# Chip conveyor for small bar-fed lathes

**Who needs it**
- Shops that run bar-fed automatic lathes unattended. Short chips fill the base within a shift and are raked out by hand.
- The conveyor slides into the lathe's base, lifts the chips out of the coolant and drops them into a bin.

**Volume:** 300 a year.

**What it must fit** (from the tunnel's closed end and floor)
- The tunnel is 234 mm wide and 500 mm long, with a floor under the first 320 mm. Its first 250 mm are 136 mm high; beyond that it is clear above. The tunnel alone holds the conveyor, without bolts.
- Chips and coolant fall in a strip 130 mm wide, 170 to 390 mm from the closed end.
- The coolant tank lies along the right side of the first 320 mm, looking outwards.
- The bin is 280 mm wide and is raised into place. Its rim then stands at 185 mm, and the discharge must reach inside it.
- Length up to 1350 mm, height up to 650 mm. From the centre line: 190 mm to the left, 480 mm to the right, loose cables apart.
- Up to 65 kg dry.

**Duty**
- 25 litres of short steel chips an hour, with 40 l/min of coolant.
- Restarts with a full trough, which resists with up to 600 N.
- A jam does no damage, is reported to the lathe within 10 s, and can be cleared by the operator without opening covers.
- No moving part within reach in use; covers need a tool.
- 400 V three-phase, 50 Hz; 24 V signals; IP54; EN 60204-1.

**Service**
- Routine adjustment and draining with the conveyor in the lathe and its guards on.
- Motor, gearbox and main bearings are standard sizes, changed from outside.

**Maker**
- A mid-sized machine builder with sheet-metal, welding, machining and paint shops, and regular suppliers of castings, mouldings, heat treatment and standard parts.

---

**A low tunnel, then a climb**

Two numbers shape everything: 136 mm of height in the tunnel, and a bin rim at 185 mm. The floor at the head must pass over that rim, so I put its underside at 240, which leaves 55 mm. At 20° the climb alone takes 240/tan 20° = 659 mm, and the conveyor grows to about 1460. At 30° it takes 416 mm and the trough is 1220 long. Much steeper, and chips tumble back over low scrapers. So the trough is a gooseneck: level floor, 30° incline, level head.

A straight screw is the simplest mover. Rising to 240 at 1060 mm, it has already climbed 57 mm where the low part of the tunnel ends, which leaves 79 mm for screw and casing. A screw that follows the gooseneck needs two screws and a transfer at the bend. A hinged steel belt follows the bends, but short chips work through its hinges and need scrapers underneath anyway. I therefore use only the scrapers: two roller chains with flights between them. The lower run pushes chips along the floor, and the flights return above it. The pitch lines lie at 17 and 82.5 mm in the inlet, so both runs fit in a casing 135 high and 230 wide.

Chips fall between the returning flights. Rims sloping at 40° keep them off the chains and leave an opening about 139 wide. A deck and a bright stainless deflector cover the tail as far as y 158. The hood's lip stands near y 402, so the whole strip of falling chips is caught.

**Chains, blades and bends**

I choose bought chain of 25.4 pitch with a bent lug every eleventh link. That puts flights 279 mm apart: nine flights, 99 pitches. The odd number costs a cranked link in each chain. A ten-tooth head sprocket has a pitch radius of 41.1 mm. At 1380/180 = 7.7 rpm the chain runs at 1.95 m/min and brings seven flights a minute. For 25 l/h each must carry 0.06 litre; I estimate 0.07.

Rollers run on 6 mm flat-bar rails, which holds the blades about 1 mm off the floor. In the lower bend the taut chain lifts, so it runs under a hold-down. I leave out the rail beneath it there, because chips would wedge between the two.

With 2 mm beside the casing there is no room for outside bearings at the tail. Each tail sprocket turns on its own stub inside the wall, on a sealed, oil-filled bush. Tensioning therefore belongs at the head: both head bearings sit on slides that M8 studs move ±15 mm. The outer 15 mm takes up 30 mm of chain, 1.2% of its length.

**When it jams**

I design for 600 N, which is 600 × 0.0411 = 25 N m at the head shaft. The 0.18 kW motor gives 1.25 N m. Even at 30% efficiency, 180:1 turns that into 67 N m, and the reducer is rated at 50. An overload switch acts too late, so a dry slip coupling stands between reducer and head shaft. Two linings at a mean radius of 28.2 mm under 2130 N slip at 2 × 0.3 × 2130 × 0.0282 = 36 N m, or 880 N at the chains. At a friction of 0.4 they break away at 48 N m, only 4% under the rating. Disc springs may press up to 15% harder than their nominal force, which would make it 55, so the nut must be set by measured torque, not by turns, and the breakaway torque proved to stay below 50. I size shafts and blades for 1200 N.

With all of that on one sprocket, the 20 mm head shaft sees about 49 N m of bending. Counting only the 16.5 mm circle left beside the keyseat, bending and torsion combine to about 145 N/mm², where normalised C45 yields at 305. In work, at 600 N, the bending alternates at 56 N/mm², or about 110 with a notch factor of 2 for the keyseat, under the 200 or so that such a shaft endures. The flights have the harder life: I estimate 730 N/mm² with the full pull on a blade corner in reverse, so they are C45 tempered to 40 HRC, which yields at about 1100. The blades are harder still, at 52 HRC.

A six-lobed disc on the shaft's side of the coupling passes a proximity sensor 46 times a minute and stops when the coupling slips. The operator frees a jam with a reversing switch that runs backwards only while held.

An in-line gearmotor about 285 long, starting at the housing's end, would reach x 576. Hung below the shaft, it would end 13 mm above the tunnel's floor level, where spilt chips and coolant reach its fan. So the motor stands upright on a worm reducer, and the drive ends at x 431. An acetal cross between coupling and reducer takes up to 2.5 mm of misalignment.

**Keeping coolant in its place**

The walls, floor and ends are one tight weldment of 3 mm sheet. That sheet weighs some 19 kg; 4 mm would add 6 and leave almost nothing under the mass limit. Solid walls don't ask for it: 59 kg hung at the very end, 0.95 m from the bend, puts about 30 N/mm² in two of them 135 deep, where S235 yields at 235. The slotted right wall is still to be worked out: it has only 4 mm between its finer slots, and the drive hangs on its side.

Coolant leaves through 27 slots of 3 × 24 in the right wall. With the level at 80 mm, 27 above their middle, they pass 50 l/min. If they blind, 13 coarser slots under the rim pass 60 l/min with the level at the top edge. A plug in the floor's lower bend faces out under the incline, just past the tunnel's floor, where a key and a tray reach it.

**Making 300 a year**

That volume pays for no press tools or castings. The trough's sheet is laser-cut and folded, in S235 apart from the S355 floor and the stainless deflector. Rails are flat bar, bent where the track bends; guide bars are sawn or laser-cut, then drilled. Sprockets, hubs and stubs are turned. Covers, rims and deck are 2 mm. The wall tops are folded inwards, so covers screw into weld nuts there and stiffen the trough. I buy chains, motor, reducer, flange bearings, bushes, seals, disc springs, linings, switches and fasteners.

Rails, stubs and guide bars are welded to each wall first. The walls are then joined by floor, ends and ties, and the trough is leak-tested and painted. Tail sprockets go in through the inlet and the head shaft through the wall slots. Slides and bearings follow, then the chains with their flights, threaded round and closed. Coupling, reducer and motor come next, then chute, covers and wiring.

**Against the brief**

- Tunnel: met as drawn, 230 × 135 in 234 × 136. The 1 mm of height play lets the head sink about 3 mm. Paint, weld beads and warping use up some of it, so the inlet's outer welds must be dressed flush and its height gauged. It needs no bolts: the tunnel's floor carries it near the bend, and the roof holds its tail down.
- Length, height, sides: met, at 1229 with the slides right out, 583, 171 left and 431 right.
- Mass: not shown yet. My group estimate is 52 kg and a piece-by-piece sum is 59, against 65. The collar, bin switch, lifting eyes and prop named below aren't in either, and may add 6 kg at most; to be worked out with them, then weighed.
- Bin: met. The chute's front and cheeks reach down to 165 and its back plate to 158.
- Chip rate: to be tested.
- Coolant: met by calculation, while the slots are brushed clean.
- Full-trough start: met on paper, 880 N against 600. Bedding in lowers the slip torque to about 31 N m, still 750 N, and it is then reset. Glazed linings, at a friction of 0.2, would leave only about 580 N as set and 500 N once bedded in, which misses the target. Such linings must be changed, not tightened: set to 36 N m at 0.2, they would break away at 72 N m at 0.4, over the reducer's rating. New ones must be bedded in and the nut reset before delivery, and an endurance test must show that their friction stays above 0.3 × 600/750 = 0.24, since later wear eases the springs again.
- Jam: the signal is met on paper, since the lathe acts after 5 s without a pulse. Whether the sensor sees the disc's 3 mm edge reliably is to be tested, as are damage and clearing.
- Reach: missed at the discharge. A low front, ending at 224, would leave 39 mm open over the bin's front rim, so the chute's front reaches down to 165 like its cheeks. Beside the chute, 206 mm wide at the rim, (280 − 206)/2 = 37 mm still stay open on each side. Without the bin a hand reaches the head sprockets, and no switch proves that the bin is there. The chute must carry a collar that covers the rest of the bin's top, with the gaps then left tested for fingers; for that the bin's length, which the brief doesn't give, has to be known. A safety switch must stop the motor unless the bin is up, and keep it off until it is started by hand; its circuit is to be worked out, as the plug has no free pole. The head shaft's free end would turn bare in the left bearing, so a closed cap covers it. The inlet is open inside the lathe, whose maker has yet to confirm that its guards keep hands out while the conveyor runs. The covers do need a tool.
- Supply and signals: met, with a 400 V three-phase motor for 50 Hz and 24 V signals. IP54: to be tested; motor and enclosures are rated IP55, but the enclosures' floors are drilled for screws and earth posts. EN 60204-1 is to be tested on the wired machine.
- Service: met for tensioning, draining, turning the coupling's nut, and changing the drive and the head bearings, which are standard: an IEC 63 B14 motor, a size 040 worm reducer and UCFL204 units. Resetting the slip torque also needs a way to measure it with the guards on, which is still to be worked out. The coupling's nut lies behind its guard, so the guard has a slot of 8 × 86 there under a strip of 1 mm sheet. Two of the guard's four screws hold the strip too, and the other two keep the guard on without it. With the power off the slot lets in a hook spanner up to 7 mm thick, but not a 12 mm test finger. The housing leaves a spanner no room to swing the 90° between the nut's own four slots, so eight more are milled in, 30° apart. For 30° a handle 20 mm wide sweeps 2 × (64 × tan 15° + 10/cos 15°) = 55 mm of the 86. The strip goes back on whenever the shaft must be run to bring the nut's locking screw to the slot.

I accept some weak spots. Outside the lathe the conveyor rocks onto its head, so it is slung at two places and stored with a timber under it. As slings and timber can slip, it needs two welded lifting eyes, placed so that it hangs level with its drive, and for storage a prop bolted under the head. Both have to be worked out: the weight acts well to the right of the centre line and beside the switches, which leave the right wall no room for an eye, and the prop's foot must keep the conveyor from tipping toward its drive. At the lathe the prop has no floor to stand on, so the hoist must hold the conveyor until the tunnel does. About 2.7 litres stay in the trough until it is drained. Blades leave up to 1.9 mm under them just after the tail. The flange bearings want grease monthly.

The model that follows has no collar, bin switch, lifting eyes or prop yet. All of them hold up its release, and so do the sums, answers and tests still open, that of the linings included.

design.py (build123d, millimetres) builds the pieces and their assembly, and ends with product, the parts list, where each made piece names the folder of its shop programs. Its other words: bodies: what moves as one, the first standing still; joins: how the copies of a body hold; joints: a tree, each at 0 in the pose drawn; after: joints that move first; holds_by: the pair that keeps a setting, or hand, or load; stops: copies that meet at the end of a range; loops: pins that close a linkage; couples: gears, screws, belts and cables; followers: pushed along until they touch; cables: drawn only; order: each copy with the way it comes from, and how far; show: about six seconds of the product at work; stands: false if it is held, hung or bolted down; mounted: what a wall, door or bench holds; limp: a chain's hinge; pushed: stays until it is moved on; in_place: wound, tied or threaded where it sits; yearly: how many are made in a year; spec: the ratings, loads, sizes and flows of such a product; drives: what moves each axis; tools: tool points with their payload; unit: two parts of one bought reducer or screw. Part 1 of 4:

FILE: design.py
"""Scraper chip conveyor for a bar lathe. X runs across (drive side +X), Y from the tail to the head, Z up."""

from functools import cache, partial
from itertools import cycle
from math import acos, asin, atan2, copysign, cos, degrees, dist, pi, radians, sin, tan

from build123d import *


BASE = (Align.CENTER, Align.CENTER, Align.MIN)
HANG = (Align.CENTER, Align.CENTER, Align.MAX)
SIDES = (-1, 1)
CLEARANCE = {4: 4.5, 5: 5.5, 6: 6.6, 8: 9}
THREAD_PITCH = {4: 0.7, 5: 0.8, 6: 1, 8: 1.25, 10: 1.5, 12: 1, 16: 1.5, 35: 1.5}
CHAMFER, LEAD_IN, ROOT = 1, 0.5, 1  # on shafts and hubs, in bores, and the radius at a hub's root
CUT_PLAY, CORNER = 0.2, 2  # in laser-cut slots, and the radius of a sheet's free corners
RUNNING, CAST_EDGE = 0.1, 3  # play round what turns in a bought unit, and the radius of its cast edges

# Trough
WIDTH, LENGTH = 230, 1220
WALL, SHEET = 3, 2  # mild steel is bent to an inside radius of one thickness
HALF = WIDTH / 2
INSIDE = HALF - WALL
TAIL_TOP, HEAD_TOP, HEAD_FLOOR = 135, 420, 240
TOP_BEND_Y, TOP_ANGLE = 260, 32
FLOOR_BEND_Y, FLOOR_ANGLE = 305, 30
TOP_KNEE_Y = TOP_BEND_Y + (HEAD_TOP - TAIL_TOP) / tan(radians(TOP_ANGLE))
SLOPE = (HEAD_TOP - TAIL_TOP) / sin(radians(TOP_ANGLE))
INCLINE = Location((0, TOP_BEND_Y, TAIL_TOP), (TOP_ANGLE, 0, 0))  # its Y runs up the top edge
LEDGE, LEDGE_START = 35, 132
RELIEF = WALL  # bend reliefs where the ledges begin and where they meet at the knee
TAIL_CORNER, FLOOR_BEND_R, FLOOR_KNEE_R = 50, 125, 83  # of the underside
FLOOR_START, DISCHARGE_Y = 70, 1062
SPOUT, SPOUT_WIDTH, SPOUT_ANGLE, SPOUT_R = 25, 216, 25, 6  # the floor's turned-down end
TONGUE_PLAY, TONGUE_DROP = 0.5, 0.3  # of the end wall, beside the ledges and under the cover
OVERFLOW_AT, OVERFLOW_SLOT, OVERFLOW_PITCH, OVERFLOW_SLOTS = (209, 53), (24, 3), 7, 27  # they pass 50 l/min at a level of 80
SPILL_AT, SPILL_SLOT, SPILL_PITCH, SPILL_SLOTS = (150, 114), (22, 10), 16, 13  # under the rim: 60 l/min with the overflow blinded
BRIDGE_WIDTH, BRIDGE_LEG = 216, 30
TIE_Z = 395
DRAIN_START, DRAIN_Y, DRAIN_WIDTH, DRAIN_SOLE = 265, 350, 22, 2.5  # the drain block, whose top lies 0.5 under the floor's
DRAIN_X, DRAIN_Z = INSIDE - DRAIN_WIDTH / 2, 11
GUTTER, GUTTER_END, DRAIN_TAP, DRAIN_DRILL = 12, 334, 15, 24
DRAIN, DRAIN_THREAD, DRAIN_COLLAR, DRAIN_SOCKET, DRAIN_SEAL = 16, 12, (21, 3), (8, 7.5), (20, 16.2, 1.5)  # plug DIN 908 M16 x 1.5 on a ring DIN 7603

# Inlet
RIM_ANGLE, RIM_WIDTH, RIM_END = 40, 54, 260
RIM_X = INSIDE - SHEET * sin(radians(RIM_ANGLE))
RIM_HOLES, RIM_HOLE_EDGE = (137, 237), 12
RIM_EASE, RIM_EASE_LENGTH = 7, 28
RIM_TAPER = (125, 145)  # under the deflector, where it widens from the tail
RIM_STEP, RIM_STEP_LENGTH = 15, 13  # where it passes under the ledge and its first screw
GUSSET_TIP = 174
DECK_ANGLE, DECK_LENGTH = 5.5, 92
DECK_LIP, LIP_WIDTH = 24, 160
DEFLECTOR_ANGLE, DEFLECTOR_LENGTH = 22, 68

# Covers
COVER_WIDTH, COVER_FOOT, COVER_LAP, COVER_SETBACK = 226, 182, 16, 3
COVER_SCREW_X, COVER_THREAD = 103, 5
WELD_NUT, NUT_PILOT = {5: (10, 4, 0.7), 10: (17, 8, 1.15)}, {5: 7, 10: 12.5}  # DIN 929: flats, height, the pilot's height, and its hole
INCLINE_SCREWS = [209 + 140 * k for k in range(3)]
HEAD_SCREWS = [756 + 146 * k for k in range(4)]
HOOD_WIDTH, HOOD_LENGTH, HOOD_CHEEK, HOOD_ANGLE = 159, 70, 25, 17

# Discharge
APRON_CORNER, APRON_BOTTOM = 99, 158
APRON_TOP, APRON_SCREWS, APRON_SCREW_Z, WELD_LAND = 285, (-95, 0, 95), 255, 4
CHUTE_ANGLE, CHUTE_DROP = 78, 76  # the lean of its cheeks, and their height, which is the front's too
CHUTE_DEPTH, CHUTE_GAP = 170, 0.5

# Chain: ISO 1275 C2042H with bent lugs
PITCH, ROLLER, CHAIN_INNER, CHAIN_PIN = 25.4, 15.88, 7.95, 3.97
LINK_PLATE, LINK_HEIGHT, LINK_PLAY, PIN_LENGTH = 2, 12, 0.1, 18
CHAIN_BUSH, ROLLER_PLAY, CRANK, PIN_HEAD = 8, 0.5, 3, (6, 1.2)
PIN_CLIP, CLIP_MOUTH, CLIP_GROOVE = (7, 3.2, 0.6), 2.7, 0.65  # DIN 6799
LUG_HEIGHT, LUG_WIDTH, LUG_HOLE, LUG_REACH, LUG_BORE, LUG_BEND = 9.1, 19, 12.7, 19.3, 5.2, 0.8
INNER_PLATE_X = CHAIN_INNER / 2
OUTER_PLATE_X = INNER_PLATE_X + LINK_PLATE + LINK_PLAY
CLIP_X = OUTER_PLATE_X + LINK_PLATE + LINK_PLAY
SIDE_PLAY = 1.5  # until the pins' ends run on a wall; lugs, flights and blades then still clear every rail by 1 or more
CHAIN_X = INSIDE - SIDE_PLAY - PIN_LENGTH / 2
FLIGHTS, FLIGHT_EVERY, FIRST_FLIGHT = 9, 11, 6
LINKS = FLIGHTS * FLIGHT_EVERY

# Flights, from the middle of their pitch
FLIGHT_WIDTH, FLIGHT_FACE, FLIGHT_HEEL, FLIGHT_DROP, FLIGHT_SCREW = 180, 14.5, 10, 10, 5
FLIGHT_SPAN, FLIGHT_EAR, FLIGHT_BEND = 190, 18, 3
BLADE_HEIGHT, BLADE_REACH, BLADE_SCREW_Z = 23, 13, -2
BLADE_SCREWS = [side * x for side in SIDES for x in (40, 78)]  # the outer pair holds the blade's corners in reverse
BLADE_FOOT, BLADE_GAP, BLADE_CORNER = 4, 3, 1.5

# Sprockets and track
HEAD_TEETH, TAIL_TEETH, HEAD_TIP, TAIL_TIP = 10, 8, 89, 74
TOOTH_WIDTH, TOOTH_BEVEL = 7.2, (5, 1)  # the bevel's height and depth
SEAT_PLAY, SEAT_ANGLE, FLANK_R, FLANK_ANGLE = 0.25, 120, 23, 25
HEAD_R = PITCH / 2 / sin(pi / HEAD_TEETH)
TAIL_R = PITCH / 2 / sin(pi / TAIL_TEETH)
RAIL_WIDTH, RAIL = 15, 6
INNER_RAIL = 12  # the width of the two inside the loop, beside which the lugs and the flights' ears pass
RAIL_X, INNER_RAIL_X = INSIDE - RAIL_WIDTH / 2, INSIDE - INNER_RAIL / 2
RAIL_BREAK, RAIL_BEVEL, RAIL_LAND = 70, 30, 0.5  # the lower rails stop so far from the bend, and their ends are bevelled
TAIL_GAP, HEAD_GAP = 38, 42  # from each sprocket's axis to the return rail
CARRY_HOLD, RETURN_HOLD = (115, 155), (60, 60)  # the hold-downs' lengths before and after the bend
RAMP, RAMP_ANGLE, HOLD_FLARE = 25, 10, 6
RIDE, HOLD, RETURN_LIFT = ROLLER / 2 + 0.1, ROLLER / 2 + 0.4, ROLLER / 2 + 1.2  # from the pitch line to a rail, and to the lower and the upper hold-down
LOW_RUN = WALL + RAIL + RIDE
RETURN_RUN = 82.5  # the height to which the tail sprocket's polygon lets the chain down
TAIL_LIFT = 1  # above the low run: the blades swing out as they round the tail
TAIL_Y, TAIL_Z = 53, LOW_RUN + TAIL_LIFT + TAIL_R
HEAD_Y = 1130.3  # where new chains are taut
HEAD_Z = HEAD_FLOOR + LOW_RUN + HEAD_R
BEND_R, KNEE_R = 120, 100
STUB, STUB_COLLAR, STUB_PILOT = 12, 2, 10
TAIL_SLEEVE, SLEEVE_LENGTH, THRUST_WASHER, TAIL_WASHER = 16, 22, (26, 1), (30, 3)  # inner ring IR 12 x 16 x 22, between an AS 1226 and a thick washer that spans its bore
TAIL_BUSH, TAIL_BUSH_LENGTH, TAIL_SEAL, SEAL_LIP, SEAL_GRIP = 22, 15, 3, 0.8, 0.3
BUSH_PLAY, BUSH_PRESS, END_FLOAT = 0.08, 0.04, 0.3
SLEEVE_X = INSIDE - STUB_COLLAR - THRUST_WASHER[1]
STUB_LENGTH = INSIDE - SLEEVE_X + SLEEVE_LENGTH - LEAD_IN  # short of the sleeve, which the end screw clamps
TAIL_HUB, TAIL_HUB_D, TAIL_HUB_X = SLEEVE_LENGTH - END_FLOAT, 28, SLEEVE_X - END_FLOAT / 2
TAIL_HUB_START = CHAIN_X - TAIL_HUB_X  # from the middle of the teeth
END_SCREW, END_THREAD, END_DRILL, END_WASHER = 6, 13, 17, 2  # in the ends of stubs
HEAD_HUB, HEAD_HUB_D, HEAD_KEY_X = 32, 40, 88
KEY, KEYSEAT, KEYWAY, KEY_LENGTH, GRUB = 6, 3.5, 2.8, 28, 6  # DIN 6885, with a set screw over the key
KEY_EDGE, KEYWAY_ROOT, GRUB_LENGTH = 0.3, 0.5, 6
OVER_KEY = KEY - KEYSEAT + GRUB_LENGTH  # from the shaft to the set screw's top

# Take-up
TAKE_UP = 15  # each way
BAR, BAR_HEIGHT, UPPER_BAR_Z, LOWER_BAR_Z = 12, 20, 397, 250
POST_Y = 992
BAR_START = POST_Y + BAR
SLIDE, SLIDE_START, SLIDE_END, SLIDE_BOTTOM, SLIDE_TOP = 5, 1045, 1214, 229, 407
SLIDE_X = HALF + BAR + SLIDE  # outer face
UPPER_CLAMP, LOWER_CLAMP = 46, 30  # screws to each side of the shaft
DRIVE_CLAMP_Z, CLAMP_EAR, DRIVE_SLIDE_TOP = 215, 24, 410  # the drive side's clamp screws lie under its housing
CLAMPS, DRIVE_CLAMPS = ([(HEAD_Y + s * off, z) for off, z in ((UPPER_CLAMP, UPPER_BAR_Z), (LOWER_CLAMP, low)) for s in SIDES] for low in (LOWER_BAR_Z, DRIVE_CLAMP_Z))
GUIDE_BUSH, GUIDE_FLANGE, GUIDE_PLAY = 12, (17, 2), 0.3
STUD_X, STUD_LENGTH, TAKE_UP_THREAD, CLAMP_SLOT, CLAMP_WASHER = 130, 85, 8, 8.5, 1.6
EAR_REACH, EAR_HEIGHT, EAR_CORNER, SLIDE_LUG, SLIDE_CORNER = 26, 24, 5, 20, 3
RUN_OUT, RUN_OUT_CORNER = 7, 2.5  # in the slide, for the lug's tap
SHAFT, SHAFT_FIT, SHAFT_START, SHAFT_SLOT = 20, 0.04, -167, 27
FELT_SIZE, FELT_CORNER, FELT = (140, 50), 8, 15  # squeezed to the guide bars' 12
FELT_BORE, FELT_POCKET = SHAFT - 1, 20  # it grips the shaft and clears the bearing's nuts

# Flange bearing UCFL204
BEARING_BOLTS, BEARING_HOLE, BEARING_FLANGE, BEARING_WIDTH, BEARING_EAR = 90, 12, 11, 60, 23
BEARING_BOSS, BEARING_HEIGHT, BEARING_SEAL, SEAL_DEPTH = 58, 25.5, 42, 3
INSERT, INSERT_START, INSERT_LENGTH, BEARING_GRUB = 29.6, 2.3, 31, 28.5
BEARING_CAP, CAP_WALL = 16.5, 1.5  # the closed cap's height from its seat in the housing, and its wall
NIPPLE_AT, NIPPLE_PAD, NIPPLE_TAP = (0, -30, 17), (11, 5), 7  # on the underside
NIPPLE_THREAD, NIPPLE_HEXAGON, NIPPLE_NECK, NIPPLE_HEAD, NIPPLE_REACH = (6, 5.5), (7, 3), 4.5, 6.5, 10.5  # DIN 71412 A M6
GREASE_PIPE, GREASE_BORE, GREASE_HOLE = (9, 45), 2, 12  # it leads the drive side's nipple out of the housing

# Drive
HOUSING_END, HOUSING_WIDTH, HOUSING_TOP, HOUSING_BOTTOM = 291, 124, 385, 233
REDUCER_PLATE, REDUCER_HOLE, HOUSING_LIP = 8, CLEARANCE[6], 20
HOUSING_LENGTH = HOUSING_END - REDUCER_PLATE - SLIDE_X
GUARD_END, GUARD_EDGE, GUARD_FLANGE, GUARD_DROP, GUARD_GAP = 40, 13, 22, 4, 1
GUARD_SCREWS = (GUARD_END, HOUSING_LENGTH - GUARD_END)
CAP_FLANGE, CAP_D, CAP_HEIGHT = 2, 63, 16

# Reducer, from the middle of its hollow shaft
WORM_OFFSET, WORM_FACE, WORM_BORE, WORM_HUB, WORM_SPIGOT, WORM_CIRCLE = 40, 36.5, 18, 78, 60, 75  # worm box 040
REDUCER_X = HOUSING_END + WORM_FACE
RATIO, MOTOR_RPM, REDUCER_TORQUE = 180, 1380, 50
CASE_WIDTH, CASE_SIZE, CASE_FOOT, CASE_CORNER, CASE_BOSS = 71, (122, 100), 50, 10, 87
CASE_CORE, CORE_CORNER, GROOVES, GROOVE, GROOVE_PITCH = (110, 92), 25, 5, 6, 9  # between the cooling ribs
FOOT_HOLES, CASE_HOLE_DEPTH, WORM_COVER, WORM_COVER_Z = (60, 70), 12, 44, -52
HOLLOW_SHAFT, WHEEL, WHEEL_ROOM, INPUT_SHAFT, INPUT_ENDS, WORM = 30, (55.6, 20), (64, 22), 18, (-38, 96), (24, 44)
STAGE_AT, STAGE_SIZE, STAGE_HEIGHT = (4, -54, 46), (80, 116), 26  # the first stage
OIL_PLUG_AT, OIL_PLUG, OIL_PLUG_HEIGHT = (22, -102), 12, 14
NECK, NECK_RIB, NECK_SPAN = 60, 30, (74, 82)
MOTOR_SEAT, MOTOR_FLANGE, FLANGE_SQUARE, FLANGE_RECESS = 100, 8, 88, 3

# Motor, from the seat of its flange
MOTOR_SPIGOT, SPIGOT_HEIGHT, MOTOR_CIRCLE, MOTOR_FACE, MOTOR_THREAD = 60, 2.5, 75, 90, 10  # IEC 63 B14
MOTOR_SHAFT, MOTOR_SHAFT_LENGTH = 11, 23
MOTOR_KEY, MOTOR_KEY_LENGTH, MOTOR_KEY_Z, MOTOR_KEYSEAT, MOTOR_KEYWAY = 4, 16, -13, 2.5, 1.8  # DIN 6885
SHIELD, SHIELD_CONE, TIE_CIRCLE, TIE_BOSS, TIE_RIB = 102, (10, 20), 98, (14, 22), 8
STATOR, FINS_START, FINS, FIN, FIN_TIPS = 90, 39, 25, 2.5, 110
COWL_START, MOTOR_LENGTH, COWL, COWL_WALL, COWL_CORNER, COWL_SEAT = 129, 185, 114, 1, 14, 18
GRILLE, GRILLE_HOLE, GRILLE_PITCH, GRILLE_ROWS = 76, 7, 9, 9
PAN_HEAD, PAN_HEIGHT, PAN_SLOT = 8, 3, 1.2
COWL_SCREW_Z, COWL_SCREW_ANGLE = 35, 195  # a fifth one, high on the side toward the trough
JOURNALS, ROTOR, ROTOR_ROOM = 12, (50, 56), (50.6, 70)
FAN_Z, FAN, FAN_HEIGHT, FAN_DISC, FAN_HUB, FAN_BLADES, FAN_WALL = 151, 96, 20, 80, 22, 7, 1.5
ROTOR_Z = (FINS_START + COWL_START) / 2
TERMINAL_START, TERMINAL_HEIGHT, TERMINAL_WIDTH, TERMINAL_FOOT, TERMINAL_LID = 57, 70, 76, 52, 93
TERMINAL_PAD, TERMINAL_CORNER, LID_HEIGHT, LID_SCREWS = 52, 5, 8, (60, 60)
TERMINAL_WALL, TERMINAL_ROOM, TERMINAL_WINDOW, MOTOR_GLAND = 3, (70, 54), (42, 46), (76, TERMINAL_WIDTH / 2, 53)
BOARD, STAR_BRIDGE, EARTH_BOSS = (40, 26), (37, 9, 1), 10
POLES, POLE_PITCH, STUD_TIP, BOARD_TOP, LEAD_REACH = (-1, 0, 1), 14, 80, 70, 13  # in the terminal box
STAR_ROW, LINE_ROW = ((TERMINAL_HEIGHT + side * POLE_PITCH) / 2 for side in SIDES)
WINDING_ENDS = [(pole * POLE_PITCH, row, side) for side, row in zip(SIDES, (STAR_ROW, LINE_ROW)) for pole in POLES]  # each stud, and the side to which its lead leaves
EARTH_STUD = -2 * POLE_PITCH

# Slip coupling
SLIP_TORQUE, BREAKAWAY = 36, 48  # Nm as set, at a friction of 0.3 and of 0.4; a full trough takes 25
HUB_START, HUB_LENGTH, HUB_FLANGE, HUB_SLEEVE, HUB_THREAD = 167, 57, 12, 35, 16
HUB_END, HUB_FLATS, FLAT_LENGTH, GRUB_RECESS = HUB_START + HUB_LENGTH, 32, 36, 13
GROUND = 0.2  # off each friction face
LINING, LINING_D, CLUTCH_DISC, CLUTCH_D, PRESSURE_PLATE = 3, 70, 6 - 2 * GROUND, 108, 5 - 2 * GROUND
CLUTCH_SEAT, CLUTCH_BUSH, BUSH_LENGTH, CLUTCH_PRESS = 36, 40, 10, 0.04  # its length lets each lining wear 0.8
SPRING_D, SPRING_BORE, SPRING, SPRING_FREE, SPRINGS = 71, 36, 2, 4.6, 4  # DIN 2093 C 71, in series, with an outer rim at each end of the stack
NUT_TURNS = 1.2  # from touching: 2130 N. The force rises all the way, to 3250 N at 2.1 turns and 5140 N at 5.2
SPRING_HEIGHT = SPRING_FREE - NUT_TURNS * THREAD_PITCH[HUB_SLEEVE] / SPRINGS
NUT_D, NUT_HEIGHT, NUT_SLOTS, NUT_SLOT, NUT_SLOT_DEPTH, NUT_SOCKET = 52, 9, 12, 5, 2, 2.5  # KMK 7, with eight slots added to its four
DISC_X = HUB_END - HUB_FLANGE - LINING - CLUTCH_DISC
PLATE_X = DISC_X - LINING - PRESSURE_PLATE
CROSS, CROSS_FLOAT, MISALIGNMENT = 10, 1, 2.5  # Oldham cross: the two shafts may be so far out of line
CROSS_X = HUB_END + CROSS_FLOAT
DRIVER_X, DRIVER_FLANGE, DRIVER_LENGTH, DRIVER_HUB = CROSS_X + CROSS + CROSS_FLOAT, 10, 36, 38
DOG, DOG_R, DOG_CORNER, DOG_PLAY = 20, 40, 2.5, 0.5  # the cross's dogs: width, and distance from the axis; the play lets the shafts lean 2 degrees
DISC_DOG, DRIVER_DOG = 23, 10  # their lengths
DOG_SLOT_R = DOG_R - MISALIGNMENT - LEAD_IN
BACKLASH = 2 * degrees(asin((DOG + DOG_PLAY) / CLUTCH_D) - asin(DOG / CLUTCH_D))
PLATE_D, SLEEVE_PLAY = 74, 0.3
HUB_KEY_X, HUB_GRUB_X, DRIVER_KEY_X, REDUCER_KEY = 206, 218, 255, 56
HEAD_KEYS = (-HEAD_KEY_X, HEAD_KEY_X, HUB_KEY_X)
COLLAR_D, STUB_SHORT = 24, 1  # the stub shaft ends so far short of the faces of both hubs
STUB_SHAFT = (DRIVER_X + STUB_SHORT - REDUCER_X, DRIVER_X + DRIVER_LENGTH - REDUCER_X, -WORM_HUB / 2, WORM_HUB / 2 - STUB_SHORT)  # its ends, and its collar between them

# Rotation monitor
PULSE_X, PULSE_D, PULSE_NOTCH, PULSES = PLATE_X - SPRINGS * SPRING_HEIGHT - WALL, 96, 22, 6
SENSOR, SENSOR_HOLE, SENSOR_LENGTH, SENSOR_THREAD, SENSOR_TAIL, SENSOR_GAP = 12, 12.4, 45, 40, 8, 1.5
SENSOR_X, SENSOR_FACE = PULSE_X + WALL / 2, -PULSE_D / 2 - SENSOR_GAP

# The spanner's way to the clutch nut, through the coupling guard
SPANNER_X, SPANNER_SLOT, STRIP_WIDTH, STRIP_SHEET = PULSE_X - NUT_HEIGHT / 2 - SLIDE_X, (86, 8), 20, 1

# Switches on the drive side
PAD_SIZE, PAD, PAD_SCREWS, PAD_THREAD, EARTH_THREAD = (45, 112), 10, [(0, -42), (0, 42)], 4, 5
O_RING, SCREW_SEAT, EARTH_SEAT, SEAT_DEPTH = 2, 9, 13, 1.6  # the rings' cord, and their seats in a pad
SWITCH_X, SWITCH_DEPTH, SWITCH_BASE = HALF + PAD, 101, 42
BOX_CORNER, BOX_EDGE, BOX_STEP = 6, 2.5, 1  # the lid stands out over the base by the step
SWITCH_FLOOR, BOX_WALL, GLAND_WALL = 4, 3, 7
BOX_SCREW, BOX_SCREW_EDGE, BOX_THREAD, BOX_POST, LID_POST, EARTH_WINDOW = 4, (7, 20), 12, 8, 11, 8.5
BUTTON_HOLE, MUSHROOM, MUSHROOM_EDGE, BUTTON_STEM, BUTTON_COLLAR = 22.3, (40, 12), 7, (22.1, 20), (26, 3)
STOP_AT, START_AT, START_HOLE, START_CAP, START_STEM, START_COLLAR = (0, -20), (0, 24), 16.2, (20, 4), (16, 14), (20, 3)
KNOCK_OUT, KNOCK_OUT_PITCH = (18, 4), 36  # the unused cable entries on top of the breaker
KNOB_HOLE, KNOB_GRIP, KNOB_HEIGHT, KNOB_SKIRT, KNOB_STEM, KNOB_COLLAR = 10.2, (42, 9), 18, (34, 5), (10, 14), (14, 2)
TICK_R, TICK = 26, (6, 1.5, 0.5)  # at the knob's three positions
BREAKER_AT, BREAKER_SIZE, BREAKER_GLANDS = (832, 327), (76, 150), (-8, 19)
REVERSER_AT, REVERSER_SIZE, REVERSER_GLANDS = (756, 315), (68, 120), (-17, 9)
BREAKER_BLOCK, REVERSER_BLOCK = (45, 72, 76), (42, 48, 80)  # the switches
POLE_Z, AUXILIARY_Z, EARTH_POSTS = 30, (58, 70), [(-12, 46), (12, 46)]
AUXILIARY_BLOCK, AUXILIARY_BRIDGE = (9, 72, 24), (3, 2, 8)  # on the breaker's side, and between the reverser's two auxiliary contacts
EARTH_POST, EARTH_BORE, LUG_RING, LUG_BARREL, LUG_OFFSET = (8, 8), 5.3, (10, 0.8), (3.5, 8), 7
EARTH_HEIGHT = EARTH_POST[1] - SEAT_DEPTH
EARTH_UNDER, EARTH_OVER = 22, 50  # an earth core's height under the phases, and over the partition
SIGNAL_GLAND_Y, SIGNAL_X, SIGNAL_Z, SIGNAL_BLOCK, PARTITION = 42, (25, 30), (15, 21), (11, 20, 26), 2
KNOB_THROW, BUTTON_STROKE = 60, 6  # from off to forward or reverse, and until the switch trips or closes
SPINDLE, SPINDLE_BORE, SPINDLE_DEPTH = 6, 14, 12  # where the knob's square and the button's plunger enter the switches
SPINDLE_PLAY, SPINDLE_FLOAT = 0.1, 2  # round the square, and under its end
TERMINAL, TERMINAL_DEPTH = 3, 8  # the mouth that takes a core
PLUG_SIZE, PLUG_NECK, PLUG_TAPER, PLUG_LENGTH, PLUG_CORNER = (48, 36), (34, 30), 20, 72, 8
PLUG_AT, PEGS, PEG_Z = (491, 810, PLUG_SIZE[1] / 2), (6, 58), 62
PLUG_INSERT, PLUG_WALL, PLUG_PIN, PLUG_ROOM = (44, 30, 14), 2, (2.5, 11), (40, 28, 38)
PLUG_POLES, PLUG_EARTH, PLUG_TERMINALS = [(x, y) for y in (-6, 6) for x in (-11, 0, 11)], (17, 0), 60
GLAND, GLAND_HEIGHT, SMALL_GLAND, SMALL_GLAND_HEIGHT = 16, 25, 12, 22
GLAND_THREAD, GLAND_HEXAGON, GLAND_NECK, GLAND_NUT = 8, 3.5, 5.5, (17, 5)
CABLE, CORE, SENSOR_CABLE, SENSOR_CORE, WINDING_LEAD = 9, 2, 4, 1.2, 1.5
CABLE_BEND = 3.25  # in diameters


def step(point, heading, length):
    return (point[0] + length * cos(radians(heading)), point[1] + length * sin(radians(heading)))


def mitre(angle):
    """How far a corner of that angle shifts along its legs for each millimetre of offset."""
    return tan(radians(angle / 2))


def gooseneck(bend_y, low, angle, high, start, end):
    """A level, rising and level line, from the tail to the head."""
    return [(start, low), (bend_y, low), (bend_y + (high - low) / tan(radians(angle)), high), (end, high)]


def headings(points):
    return [degrees(atan2(b[1] - a[1], b[0] - a[0])) for a, b in zip(points, points[1:])]


def turned(before, after):
    return (after - before + 180) % 360 - 180


def beside(points, radii, gap):
    """The line with rounded corners that runs gap to the left of the given one."""
    ways = headings(points)
    turns = [0, *(turned(a, b) for a, b in zip(ways, ways[1:])), 0]
    moved = [step(p, way + 90 + turn / 2, gap / cos(radians(turn / 2))) for p, way, turn in zip(points, [ways[0], *ways], turns)]
    return moved, [r - gap if turn > 0 else r + gap for r, turn in zip(radii, turns[1:])]


def strip(plane, points, radii, near, far):
    """Section of bent metal whose faces lie near and far to the left of a line with rounded corners."""
    (a, a_radii), (b, b_radii) = beside(points, radii, near), beside(points, radii, far)
    with BuildSketch(plane) as section:
        with BuildLine():
            FilletPolyline(a, radius=a_radii)
            FilletPolyline(b, radius=b_radii)
            Line(a[0], b[0])
            Line(a[-1], b[-1])
        make_face()
    return section.sketch


def facing(at, way, x_dir=None):
    """Puts a piece's origin at a point and its Z along a direction."""
    return Plane(at, x_dir=x_dir or ((0, 1, 0) if way[0] else (1, 0, 0)), z_dir=way).location


def on_side(plane, side):
    """Puts a flat piece of the drive side on either wall: on the other one it lies face down."""
    flip = lambda v: Vector(side * v.X, v.Y, v.Z)
    return Plane(flip(plane.origin), x_dir=flip(plane.x_dir), z_dir=flip(plane.z_dir) * side).location


def both_sides(edge):
    """A symmetric outline from its right-hand edge."""
    return [*edge, *((-x, y) for x, y in edge[::-1])]


def bolt_circle(diameter):
    return [step((0, 0), 45 + 90 * k, diameter / 2) for k in range(4)]


def radial(size):
    """A cylinder's radius and length from its diameter and length."""
    return size[0] / 2, size[1]


def tap_drill(thread_size):
    return round(thread_size - THREAD_PITCH[thread_size], 1)


def circles(part, diameter):
    """A part's round edges of one diameter, from the lowest up."""
    return part.edges().filter_by(GeomType.CIRCLE).filter_by(lambda edge: abs(2 * edge.radius - diameter) < 0.001).sort_by(Axis.Z)


def free_corners(part, sheet=SHEET):
    """The edges across a bent sheet's thickness."""
    return part.edges().filter_by(GeomType.LINE).filter_by(lambda edge: abs(edge.length - sheet) < 0.001)


# The chains' pitch line

def carry_line(start, end):
    return gooseneck(FLOOR_BEND_Y - LOW_RUN * mitre(FLOOR_ANGLE), LOW_RUN, FLOOR_ANGLE, HEAD_Z - HEAD_R, start, end)


def return_line(start, end):
    return gooseneck(TOP_BEND_Y + (TAIL_TOP - RETURN_RUN) * mitre(TOP_ANGLE), RETURN_RUN, TOP_ANGLE, HEAD_Z + HEAD_R, start, end)


def off_tail(line, side):
    """A run whose first leg is the tangent to the top (1) or the bottom (-1) of the tail sprocket."""
    axis, bend = (TAIL_Y, TAIL_Z), line[1]
    return [step(axis, headings([axis, bend])[0] + side * degrees(acos(TAIL_R / dist(axis, bend))), TAIL_R), *line[1:]]


@cache
def track(slack_r):
    """From the top of the head sprocket in the running direction: each straight, and the radius and angle of the curve after it."""
    legs, back, out = [], off_tail(return_line(TAIL_Y, HEAD_Y), 1)[::-1], off_tail(carry_line(TAIL_Y, HEAD_Y), -1)
    for line, then, first, second, wheel in ((back, out, KNEE_R, slack_r, TAIL_R), (out, back, BEND_R, KNEE_R, HEAD_R)):
        ways = headings(line)
        one, two, wrap = turned(*ways[:2]), turned(*ways[1:]), (headings(then)[0] - ways[2]) % 360
        (a, b, c), p, q = map(dist, line, line[1:]), first * mitre(abs(one)), second * mitre(abs(two))
        legs += [(a - p, first, one), (b - p - q, second, two), (c - q, wheel, wrap)]
    return legs


def track_point(run, slack_r):
    point, heading = (HEAD_Y, HEAD_Z + HEAD_R), 180
    for straight, radius, angle in cycle(track(slack_r)):
        if run <= straight:
            return step(point, heading, run)
        point, run = step(point, heading, straight), run - straight
        arc = radius * radians(abs(angle))
        swing = angle * min(run / arc, 1)
        point = step(point, heading + swing / 2, 2 * radius * sin(radians(abs(swing) / 2)))
        if run <= arc:
            return point
        heading, run = heading + angle, run - arc


@cache
def chain_pins(travel=0):
    """Each pin once the chain has run so far, and the first one again.
    The sprockets' polygons tighten and slacken the loop a little: the return run lifts in its lower bend to suit."""
    slack_r = BEND_R
    for _ in range(5):
        run, pins = travel, [track_point(travel, slack_r)]
        for _ in range(LINKS):
            for _ in range(6):
                run += PITCH - dist(pins[-1], track_point(run, slack_r))
            pins.append(track_point(run, slack_r))
        slack_r += (pins[-1][0] - pins[0][0]) / (2 * mitre(TOP_ANGLE) - radians(TOP_ANGLE))
    return pins


def link_place(k):
    """The middle of pitch k, between the chains: Y in the running direction, Z toward the inside of the loop."""
    a, b = chain_pins()[k:k + 2]
    return Location((0, (a[0] + b[0]) / 2, (a[1] + b[1]) / 2), (headings([a, b])[0], 0, 0))


FLIGHT_LINKS = range(FIRST_FLIGHT, LINKS, FLIGHT_EVERY)
CRANKED_LINK = LINKS - 1  # on the head sprocket, where the chains are joined


def link_kind(k):
    if k == CRANKED_LINK:
        return "Cranked link"
    kind = "Pin" if k % 2 else "Roller"
    return f"{kind} lug link" if k in FLIGHT_LINKS else f"{kind} link"


def links_of(kind):
    return [(k, side) for k in range(LINKS) if link_kind(k) == kind for side in SIDES]


def link_places(kind):
    """Both chains' links of one kind; lugs point inward."""
    return [link_place(k) * Location((side * CHAIN_X, 0, 0), (0, 0, 180 * (side > 0 and "lug" in kind))) for k, side in links_of(kind)]


# Trough

def ledge(start, end, screws):
    """The drive-side wall's top edge, folded inward for a cover, with the holes of its weld nuts."""
    across = Plane.XZ.offset(-start)
    with BuildPart() as part:
        extrude(strip(across, [(HALF, -3 * WALL), (HALF, 0), (HALF - LEDGE, 0)], [2 * WALL], 0, WALL), end - start, dir=(0, 1, 0))
        with Locations([(COVER_SCREW_X, y) for y in screws]):
            Hole(NUT_PILOT[COVER_THREAD] / 2)
    return part.part


GUSSET_TOP = [(RIM_X, LEDGE_START - RELIEF), (HALF - LEDGE, COVER_FOOT - SHEET)]


@cache
def side_wall():
    fold = 2 * WALL
    on_slope = lambda run, drop: step(step((TOP_BEND_Y, TAIL_TOP), TOP_ANGLE, run), TOP_ANGLE - 90, drop)
    knee_gap = fold * mitre(TOP_ANGLE) + RELIEF / 2
    foot_relief = on_slope(LEDGE_START - RELIEF, fold), on_slope(LEDGE_START, fold)
    knee_relief = on_slope(SLOPE - knee_gap, fold), (TOP_KNEE_Y + knee_gap, HEAD_TOP - fold)
    with BuildPart() as incline_ledge:
        add(ledge(LEDGE_START, SLOPE - knee_gap, INCLINE_SCREWS))
        with BuildSketch():
            Polygon(*GUSSET_TOP, (HALF - LEDGE, LEDGE_START - RELIEF), align=None)
        extrude(amount=WALL, both=True, mode=Mode.SUBTRACT)
    with BuildPart() as part:
        with BuildSketch(Plane.YZ.offset(INSIDE)):
            with BuildLine():
                FilletPolyline((0, TAIL_TOP), *gooseneck(FLOOR_BEND_Y, 0, FLOOR_ANGLE, HEAD_FLOOR, 0, LENGTH), radius=[TAIL_CORNER, FLOOR_BEND_R, FLOOR_KNEE_R])
                Polyline((0, TAIL_TOP), (TOP_BEND_Y, TAIL_TOP), on_slope(LEDGE_START - RELIEF, 0), foot_relief[0])
                Line(foot_relief[1], knee_relief[0])
                Polyline(knee_relief[1], (LENGTH, HEAD_TOP - fold), (LENGTH, HEAD_FLOOR))
                for ends in (foot_relief, knee_relief):
                    TangentArc(ends, tangent=step((0, 0), TOP_ANGLE - 90, 1))
            make_face()
            with Locations((HEAD_Y, HEAD_Z)):
                SlotCenterToCenter(2 * TAKE_UP, SHAFT_SLOT, mode=Mode.SUBTRACT)
            with Locations((TAIL_Y, TAIL_Z)):
                Circle((STUB_PILOT + CUT_PLAY) / 2, mode=Mode.SUBTRACT)  # locates the tail stub; welded shut and dressed flush
        extrude(amount=WALL, dir=(1, 0, 0))
        add(INCLINE * incline_ledge.part)
        add(Pos(Z=HEAD_TOP) * ledge(TOP_KNEE_Y + knee_gap, LENGTH, HEAD_SCREWS))
    return part.part


def make_right_wall():
    with BuildPart() as part:
        add(side_wall())
        with BuildSketch(Plane.YZ.offset(INSIDE)):  # coolant overflow and spillway
            for at, slot, pitch, count in ((OVERFLOW_AT, OVERFLOW_SLOT, OVERFLOW_PITCH, OVERFLOW_SLOTS), (SPILL_AT, SPILL_SLOT, SPILL_PITCH, SPILL_SLOTS)):
                with Locations(at), GridLocations(pitch, 0, count, 1):
                    SlotOverall(*slot, rotation=90)
        extrude(amount=WALL, mode=Mode.SUBTRACT)
    return part.part


def make_left_wall():
    with BuildPart() as part:
        mirror(side_wall(), about=Plane.YZ)
    return part.part


LOW_BEND = carry_line(0, LENGTH)[1]
LEVEL_RAIL, LEVEL_RAIL_Y = LOW_BEND[0] - RAIL_BREAK - FLOOR_START, (LOW_BEND[0] - RAIL_BREAK + FLOOR_START) / 2  # its length and its middle
DRAIN_LINE = [(DRAIN_START, 0), (FLOOR_BEND_Y, 0), (DRAIN_Y, (DRAIN_Y - FLOOR_BEND_Y) * tan(radians(FLOOR_ANGLE)))]  # the floor's underside along the drain block


def make_floor():
    """Its bends follow the chains' track. The spout sheds drips, and leads the blades in when they run in reverse."""
    underside = gooseneck(FLOOR_BEND_Y, 0, FLOOR_ANGLE, HEAD_FLOOR, FLOOR_START, DISCHARGE_Y)
    with BuildPart() as part:
        extrude(strip(Plane.YZ, [*underside, step(underside[-1], -SPOUT_ANGLE, SPOUT)], [FLOOR_BEND_R, FLOOR_KNEE_R, SPOUT_R], 0, WALL), INSIDE, both=True)
        with BuildSketch():
            with Locations([(side * INSIDE, DISCHARGE_Y - SPOUT_R) for side in SIDES]):
                RectangleRounded(2 * INSIDE - SPOUT_WIDTH, 2 * SPOUT, CORNER, align=(Align.CENTER, Align.MIN))
        extrude(amount=HEAD_TOP, mode=Mode.SUBTRACT)
        extrude(strip(Plane.YZ.offset(INSIDE), DRAIN_LINE, [FLOOR_BEND_R], -WALL, 2 * WALL), DRAIN_WIDTH, both=True, mode=Mode.SUBTRACT)  # for the drain block
    return part.part


def make_tail_wall():
    with BuildPart() as part:
        extrude(strip(Plane.YZ, [(0, TAIL_TOP), (0, 0), (FLOOR_START, 0)], [TAIL_CORNER], 0, WALL), INSIDE, both=True)
    return part.part


def make_end_wall():
    """Closes the head and takes the apron's weld nuts; between the ledges it rises to the cover."""
    with BuildPart() as part:
        with BuildSketch() as outline:
            Rectangle(2 * INSIDE, HEAD_TOP - WALL - HEAD_FLOOR, align=(Align.CENTER, Align.MIN))
            fillet(outline.vertices().group_by(Axis.Y)[-1], WALL)
            Rectangle(WIDTH - 2 * (LEDGE + TONGUE_PLAY), HEAD_TOP - HEAD_FLOOR - TONGUE_DROP, align=(Align.CENTER, Align.MIN))
        extrude(amount=WALL)
        with Locations([(x, APRON_SCREW_Z - HEAD_FLOOR) for x in APRON_SCREWS]):
            Hole(NUT_PILOT[COVER_THREAD] / 2)
    return part.part


def make_cross_tie():
    """Holds the walls apart between the take-up posts."""
    with BuildPart() as part:
        Box(2 * INSIDE, RAIL_WIDTH, RAIL)
    return part.part


def make_knee_bridge():
    """Lies under both pairs of ledges and carries the top edge's pull across their mitre."""
    knee = (TOP_KNEE_Y + WALL * mitre(TOP_ANGLE), -WALL)
    with BuildPart() as part:
        extrude(strip(Plane.YZ, [step(knee, 180 + TOP_ANGLE, BRIDGE_LEG), knee, step(knee, 0, BRIDGE_LEG)], [2 * WALL], -WALL, 0), BRIDGE_WIDTH / 2, both=True)
    return part.part


RIM_NORMAL = Vector(-sin(radians(RIM_ANGLE)), 0, cos(radians(RIM_ANGLE)))
RIM_PLANE = Plane(Vector(RIM_X, 0, 0) - RIM_NORMAL * SHEET / 2, x_dir=(0, 1, 0), z_dir=RIM_NORMAL)
LEVEL_RIM = Plane(Pos(0, TOP_BEND_Y, TAIL_TOP) * RIM_PLANE.location)
INCLINE_RIM = Plane(INCLINE * RIM_PLANE.location)


def rim(way, outline):
    """A strip that slopes inward over a chain. At the mitre its edge is eased, where the flights rise through the bend."""
    eased = RIM_WIDTH - RIM_EASE
    tip = (-way * eased * sin(radians(RIM_ANGLE)) * mitre(TOP_ANGLE), eased)
    with BuildSketch() as sketch:
        with BuildLine():
            Polyline(tip, (0, 0), *outline, (way * RIM_EASE_LENGTH, RIM_WIDTH))
            TangentArc((way * RIM_EASE_LENGTH, RIM_WIDTH), tip, tangent=(-way, 0))
        make_face()
    return sketch.sketch


def make_level_rim():
    """It is narrower under the deck, where the blades swing round the tail."""
    edge = zip((WALL, WALL, *RIM_TAPER), (0, RIM_WIDTH - RIM_EASE, RIM_WIDTH - RIM_EASE, RIM_WIDTH))
    with BuildPart() as part:
        extrude(rim(-1, [(y - TOP_BEND_Y, width) for y, width in edge]), SHEET / 2, both=True)
        with Locations([(y - TOP_BEND_Y, RIM_HOLE_EDGE) for y in RIM_HOLES]):
            Hole(CLEARANCE[5] / 2)
    return part.part


def make_incline_rim():
    corner = LEDGE_START - RELIEF
    with BuildPart() as part:
        extrude(rim(1, [(corner, 0), (corner + RIM_STEP_LENGTH, RIM_STEP), (RIM_END, RIM_STEP), (RIM_END, RIM_WIDTH)]), SHEET / 2, both=True)
    return part.part


def gusset_frame():
    """The three corners of a rim's closing gusset, and its middle plane."""
    x, z = step((RIM_X, 0), 180 + RIM_ANGLE, RIM_WIDTH)
    a, b, c = ((INCLINE * Pos(*p)).position for p in (*GUSSET_TOP, (x, GUSSET_TIP, z)))
    normal = (b - a).cross(c - a).normalized()
    return (a, b, c), Plane(a + normal * SHEET / 2, x_dir=b - a, z_dir=normal)


def make_rim_gusset():
    corners, plane = gusset_frame()
    with BuildPart() as part:
        with BuildSketch():
            Polygon(*[tuple(plane.to_local_coords(p))[:2] for p in corners], align=None)
        extrude(amount=SHEET / 2, both=True)
    return part.part


def between_rims(z):
    """Half the width between the rims at a height."""
    return RIM_X - (TAIL_TOP - z) / tan(radians(RIM_ANGLE))


DECK_START = (WALL + SHEET * sin(radians(DECK_ANGLE)), TAIL_TOP)
DECK_EDGE = step(DECK_START, -DECK_ANGLE, DECK_LENGTH)


def make_tail_deck():
    """Falls toward the inlet between the rims."""
    rear, front = (step(step(DECK_START, -DECK_ANGLE, run), -90 - DECK_ANGLE, SHEET) for run in (0, DECK_LENGTH - SHEET / 2))
    edge = [(between_rims(z), y) for y, z in (rear, front)] + [(LIP_WIDTH / 2, y) for y in (front[0], DECK_EDGE[0] + DECK_LIP)]
    with BuildPart() as part:
        extrude(strip(Plane.YZ, [DECK_START, DECK_EDGE, step(DECK_EDGE, -DEFLECTOR_ANGLE, DECK_LIP)], [2 * SHEET], -SHEET, 0), INSIDE, both=True)
        with BuildSketch():
            Polygon(*both_sides(edge), align=None)
        extrude(amount=HEAD_TOP, mode=Mode.INTERSECT)
    return part.part


def make_tail_deflector():
    rear, front = between_rims(DECK_EDGE[1]), between_rims(step(DECK_EDGE, -DEFLECTOR_ANGLE, DEFLECTOR_LENGTH)[1])
    with BuildPart() as part:
        with BuildSketch():
            Polygon((-rear, 0), (rear, 0), (front, DEFLECTOR_LENGTH), (-front, DEFLECTOR_LENGTH), align=None)
        extrude(amount=SHEET)
    return part.part


def rail(points, radii, width, bevelled=False):
    """Flat bar, rolled to the track and welded on edge to a wall in the welding fixture."""
    ways, rise = headings(points), RAIL - RAIL_LAND
    with BuildPart() as part:
        extrude(strip(Plane.YZ, points, radii, -RAIL / 2, RAIL / 2), width / 2, both=True)
        if bevelled:
            with BuildSketch(Plane.YZ):
                for end, way, slope in ((points[0], ways[0], RAIL_BEVEL), (points[-1], ways[-1], -RAIL_BEVEL)):
                    with Locations(Location(step(end, way + 90, RAIL / 2 - rise), way + slope)):
                        Rectangle(RAMP, RAIL, align=(Align.CENTER, Align.MIN))
            extrude(amount=width, both=True, mode=Mode.SUBTRACT)
    return part.part


def ramped(points, radii, way):
    """A line with both ends turned up (1) or down (-1) to lead the rollers in, and its radii."""
    ways = headings(points)
    return [step(points[0], 180 + ways[0] - way * RAMP_ANGLE, RAMP), *points, step(points[-1], ways[-1] + way * RAMP_ANGLE, RAMP)], [BEND_R, *radii, BEND_R]


def round_bend(bend, angle, before, after, flare=0):
    """A line through a lower bend, whose legs leave the track's curve by the flare."""
    corner = step(bend, angle / 2 - 90, BEND_R / cos(radians(angle / 2 + flare)) - BEND_R / cos(radians(angle / 2)))
    return [step(corner, 180 - flare, before), corner, step(corner, angle + flare, after)], [BEND_R]


# Middle lines of the bars: corners and radii.
# The taut lower run rolls under its hold-down with no rail beneath it, so that chips aren't wedged between the two.
CARRY_RAIL = beside([step(LOW_BEND, FLOOR_ANGLE, RAIL_BREAK), *carry_line(0, DISCHARGE_Y - CORNER)[2:]], [KNEE_R], -RIDE - RAIL / 2)
RETURN_RAIL = beside(*ramped(return_line(TAIL_Y + TAIL_GAP + RAMP, HEAD_Y - TAKE_UP - HEAD_GAP - RAMP), [BEND_R, KNEE_R], -1), -RIDE - RAIL / 2)
CARRY_HOLD_DOWN = beside(*round_bend(LOW_BEND, FLOOR_ANGLE, *CARRY_HOLD, HOLD_FLARE), HOLD + RAIL / 2)
RETURN_HOLD_DOWN = beside(*ramped(*round_bend(return_line(0, LENGTH)[1], TOP_ANGLE, *RETURN_HOLD), 1), RETURN_LIFT + RAIL / 2)


def make_level_rail():
    """Lies in the corner of floor and wall; both ends are mitred to lead the rollers on."""
    with BuildPart() as part:
        with BuildSketch(Plane.YZ):
            Trapezoid(LEVEL_RAIL, RAIL, RAIL_BEVEL, align=(Align.CENTER, Align.MIN))
        extrude(amount=RAIL_WIDTH / 2, both=True)
    return part.part


def make_drain_block():
    """Welded tight into the floor's lower bend, beside the blades' path and where the chain has no rail beneath it.
    Its gutter runs level from the floor to the plug, which faces out of the lathe under the incline."""
    top, radii = beside(DRAIN_LINE, [FLOOR_BEND_R], DRAIN_SOLE)
    with BuildPart() as part:
        with BuildSketch(Plane.YZ):
            with BuildLine():
                FilletPolyline(top, radius=radii)
                Polyline(top[-1], DRAIN_LINE[-1], (DRAIN_Y, 0), DRAIN_LINE[0], top[0])
            make_face()
        extrude(amount=DRAIN_WIDTH / 2, both=True)
        with BuildSketch(Plane.XY.offset(DRAIN_SOLE)), Locations((0, DRAIN_START)):
            SlotOverall(2 * (GUTTER_END - DRAIN_START), GUTTER, rotation=90)
        extrude(amount=top[-1][1], mode=Mode.SUBTRACT)
        with Locations(facing((0, DRAIN_Y, DRAIN_Z), (0, 1, 0))):
            CounterBoreHole(tap_drill(DRAIN) / 2, DRAIN / 2, DRAIN_TAP, depth=DRAIN_DRILL)
    return part.part


def make_carry_rail():
    return rail(*CARRY_RAIL, RAIL_WIDTH, bevelled=True)


def make_return_rail():
    return rail(*RETURN_RAIL, INNER_RAIL)


def make_carry_hold_down():
    return rail(*CARRY_HOLD_DOWN, INNER_RAIL)


def make_return_hold_down():
    return rail(*RETURN_HOLD_DOWN, RAIL_WIDTH)


def make_tail_stub():
    """Its pilot locates it in the wall, and pilot and collar are welded. Nothing runs on it: it carries a hardened sleeve that can be changed."""
    with BuildPart() as part:
        Cylinder(STUB_PILOT / 2, WALL, align=HANG)
        Cylinder(THRUST_WASHER[0] / 2, STUB_COLLAR, align=BASE)
        Cylinder((STUB - SHAFT_FIT) / 2, STUB_LENGTH, align=BASE)
        chamfer(part.edges().sort_by(Axis.Z)[-1], LEAD_IN)
        with Locations((0, 0, STUB_LENGTH)):
            CounterBoreHole(tap_drill(END_SCREW) / 2, END_SCREW / 2, END_THREAD, depth=END_DRILL)
    return part.part


def make_switch_pad():
    """Carries a switch enclosure; an O-ring seals each hole in the enclosure's floor."""
    with BuildPart() as part:
        Box(*PAD_SIZE, PAD, align=BASE)
        with Locations((0, 0, PAD)):
            with Locations(PAD_SCREWS):
                CounterBoreHole(PAD_THREAD / 2, SCREW_SEAT / 2, SEAT_DEPTH)
            with Locations(EARTH_POSTS):
                CounterBoreHole(EARTH_THREAD / 2, EARTH_SEAT / 2, SEAT_DEPTH)
    return part.part


# Covers

def make_incline_cover():
    with BuildPart() as part:
        with BuildSketch() as outline:
            with Locations((0, COVER_FOOT)):
                Rectangle(COVER_WIDTH, SLOPE - COVER_FOOT - COVER_SETBACK, align=(Align.CENTER, Align.MIN))
                fillet(outline.vertices(), CORNER)
                Rectangle(HOOD_WIDTH + CUT_PLAY, HOOD_LENGTH, align=(Align.CENTER, Align.MIN), mode=Mode.SUBTRACT)
        extrude(amount=SHEET)
        with Locations([(side * COVER_SCREW_X, y) for side in SIDES for y in INCLINE_SCREWS]):
            Hole(CLEARANCE[COVER_THREAD] / 2)
    return part.part

def make_entry_hood():
    """Flares the mouth of the covered incline; it stands in the cover's notch."""
    half, flare = HOOD_WIDTH / 2, radians(HOOD_ANGLE)
    front = -HOOD_LENGTH / cos(flare)
    with BuildPart() as part:
        extrude(strip(Plane.XZ, [(half, -HOOD_CHEEK), (half, 0), (-half, 0), (-half, -HOOD_CHEEK)], [2 * SHEET] * 2, 0, SHEET), front, dir=(0, 1, 0))
        with BuildSketch(Plane.YZ):
            Polygon((front, -2 * SHEET), (front, -HOOD_CHEEK), (front + HOOD_CHEEK * tan(flare), -HOOD_CHEEK), align=None)
        extrude(amount=half, both=True, mode=Mode.SUBTRACT)
    return part.part


def make_head_cover():
    """Its lip laps over the incline cover at the knee."""
    knee = (TOP_KNEE_Y - SHEET / sin(radians(TOP_ANGLE)), 0)
    with BuildPart() as part:
        extrude(strip(Plane.YZ, [step(knee, 180 + TOP_ANGLE, COVER_LAP), knee, (LENGTH, 0)], [SHEET], 0, SHEET), COVER_WIDTH / 2, both=True)
        fillet(free_corners(part), CORNER)
        with Locations([(side * COVER_SCREW_X, y) for side in SIDES for y in HEAD_SCREWS]):
            Hole(CLEARANCE[COVER_THREAD] / 2)
    return part.part


def make_apron():
    """Hangs from the end wall and forms the back of the chute."""
    with BuildPart() as part:
        with BuildSketch() as outline:
            Polygon(*both_sides([(APRON_CORNER, APRON_BOTTOM), (HALF, HEAD_FLOOR - 2 * WELD_LAND), (HALF, APRON_TOP)]), align=None)
            fillet(outline.vertices(), CORNER)
        extrude(amount=WALL)
        with Locations([(x, APRON_SCREW_Z) for x in APRON_SCREWS]):
            Hole(CLEARANCE[COVER_THREAD] / 2)
    return part.part


def make_chute():
    """A front with two cheeks folded back from it, all equally deep: an open mouth of the trough's whole width, which stands in the chip bin."""
    slope, top = Vector(1, 0, 0).rotate(Axis.Y, -CHUTE_ANGLE), (HALF - CHUTE_GAP - 2 * SHEET, 0)
    fold = Plane(top, x_dir=(0, 1, 0), z_dir=slope)
    with BuildPart() as cheek:
        extrude(strip(fold, [(0, SHEET), (0, -2 * SHEET), (CHUTE_DEPTH, -2 * SHEET)], [2 * SHEET], 0, SHEET), CHUTE_DROP, dir=-slope)
    with BuildPart() as part:
        with BuildSketch(Plane.XZ):
            Polygon(*both_sides([step(top, CHUTE_ANGLE, -CHUTE_DROP), top]), align=None)
        extrude(amount=SHEET, dir=(0, 1, 0))
        add(cheek.part)
        mirror(cheek.part, about=Plane.YZ)
        split(bisect_by=Plane.XY, keep=Keep.BOTTOM)
    return part.part


# Take-up

def guide_bar(clamp):
    with BuildPart() as part:
        Box(LENGTH - BAR_START, BAR_HEIGHT, BAR, align=(Align.MIN, Align.CENTER, Align.CENTER))
        with Locations((HEAD_Y - BAR_START, 0)), GridLocations(2 * clamp, 0, 2, 1):
            Hole(TAKE_UP_THREAD / 2)
    return part.part


def make_upper_guide_bar():
    return guide_bar(UPPER_CLAMP)


def make_lower_guide_bar():
    return guide_bar(LOWER_CLAMP)


def make_drive_guide_bar():
    """The drive side's lower bar; its two ears bring the clamp screws out under the drive housing."""
    drop = LOWER_BAR_Z - DRIVE_CLAMP_Z
    with BuildPart() as part:
        with BuildSketch() as outline:
            Rectangle(LENGTH - BAR_START, BAR_HEIGHT, align=(Align.MIN, Align.CENTER))
            with Locations((HEAD_Y - BAR_START, 0)), GridLocations(2 * LOWER_CLAMP, 0, 2, 1):
                Rectangle(CLAMP_EAR, drop + CLAMP_EAR / 2, align=(Align.CENTER, Align.MAX))
            fillet(outline.vertices().filter_by_position(Axis.X, BAR, LENGTH - BAR_START - BAR), EAR_CORNER)
        extrude(amount=BAR / 2, both=True)
        with Locations((HEAD_Y - BAR_START, -drop)), GridLocations(2 * LOWER_CLAMP, 0, 2, 1):
            Hole(TAKE_UP_THREAD / 2)
    return part.part


def make_take_up_post():
    """Joins the guide bars; the take-up stud passes through its ear."""
    low, high = LOWER_BAR_Z - BAR_HEIGHT / 2 - HEAD_Z, UPPER_BAR_Z + BAR_HEIGHT / 2 - HEAD_Z
    with BuildPart() as part:
        with BuildSketch() as outline:
            with Locations((0, low)):
                Rectangle(BAR, high - low, align=Align.MIN)
            Rectangle(EAR_REACH, EAR_HEIGHT, align=(Align.MIN, Align.CENTER))
            fillet(outline.vertices().filter_by_position(Axis.Y, -EAR_HEIGHT, EAR_HEIGHT).filter_by_position(Axis.X, BAR, EAR_REACH), EAR_CORNER)
        extrude(amount=BAR / 2, both=True)
        with Locations((STUD_X - HALF, 0)):
            Hole(CLEARANCE[TAKE_UP_THREAD] / 2)
    return part.part
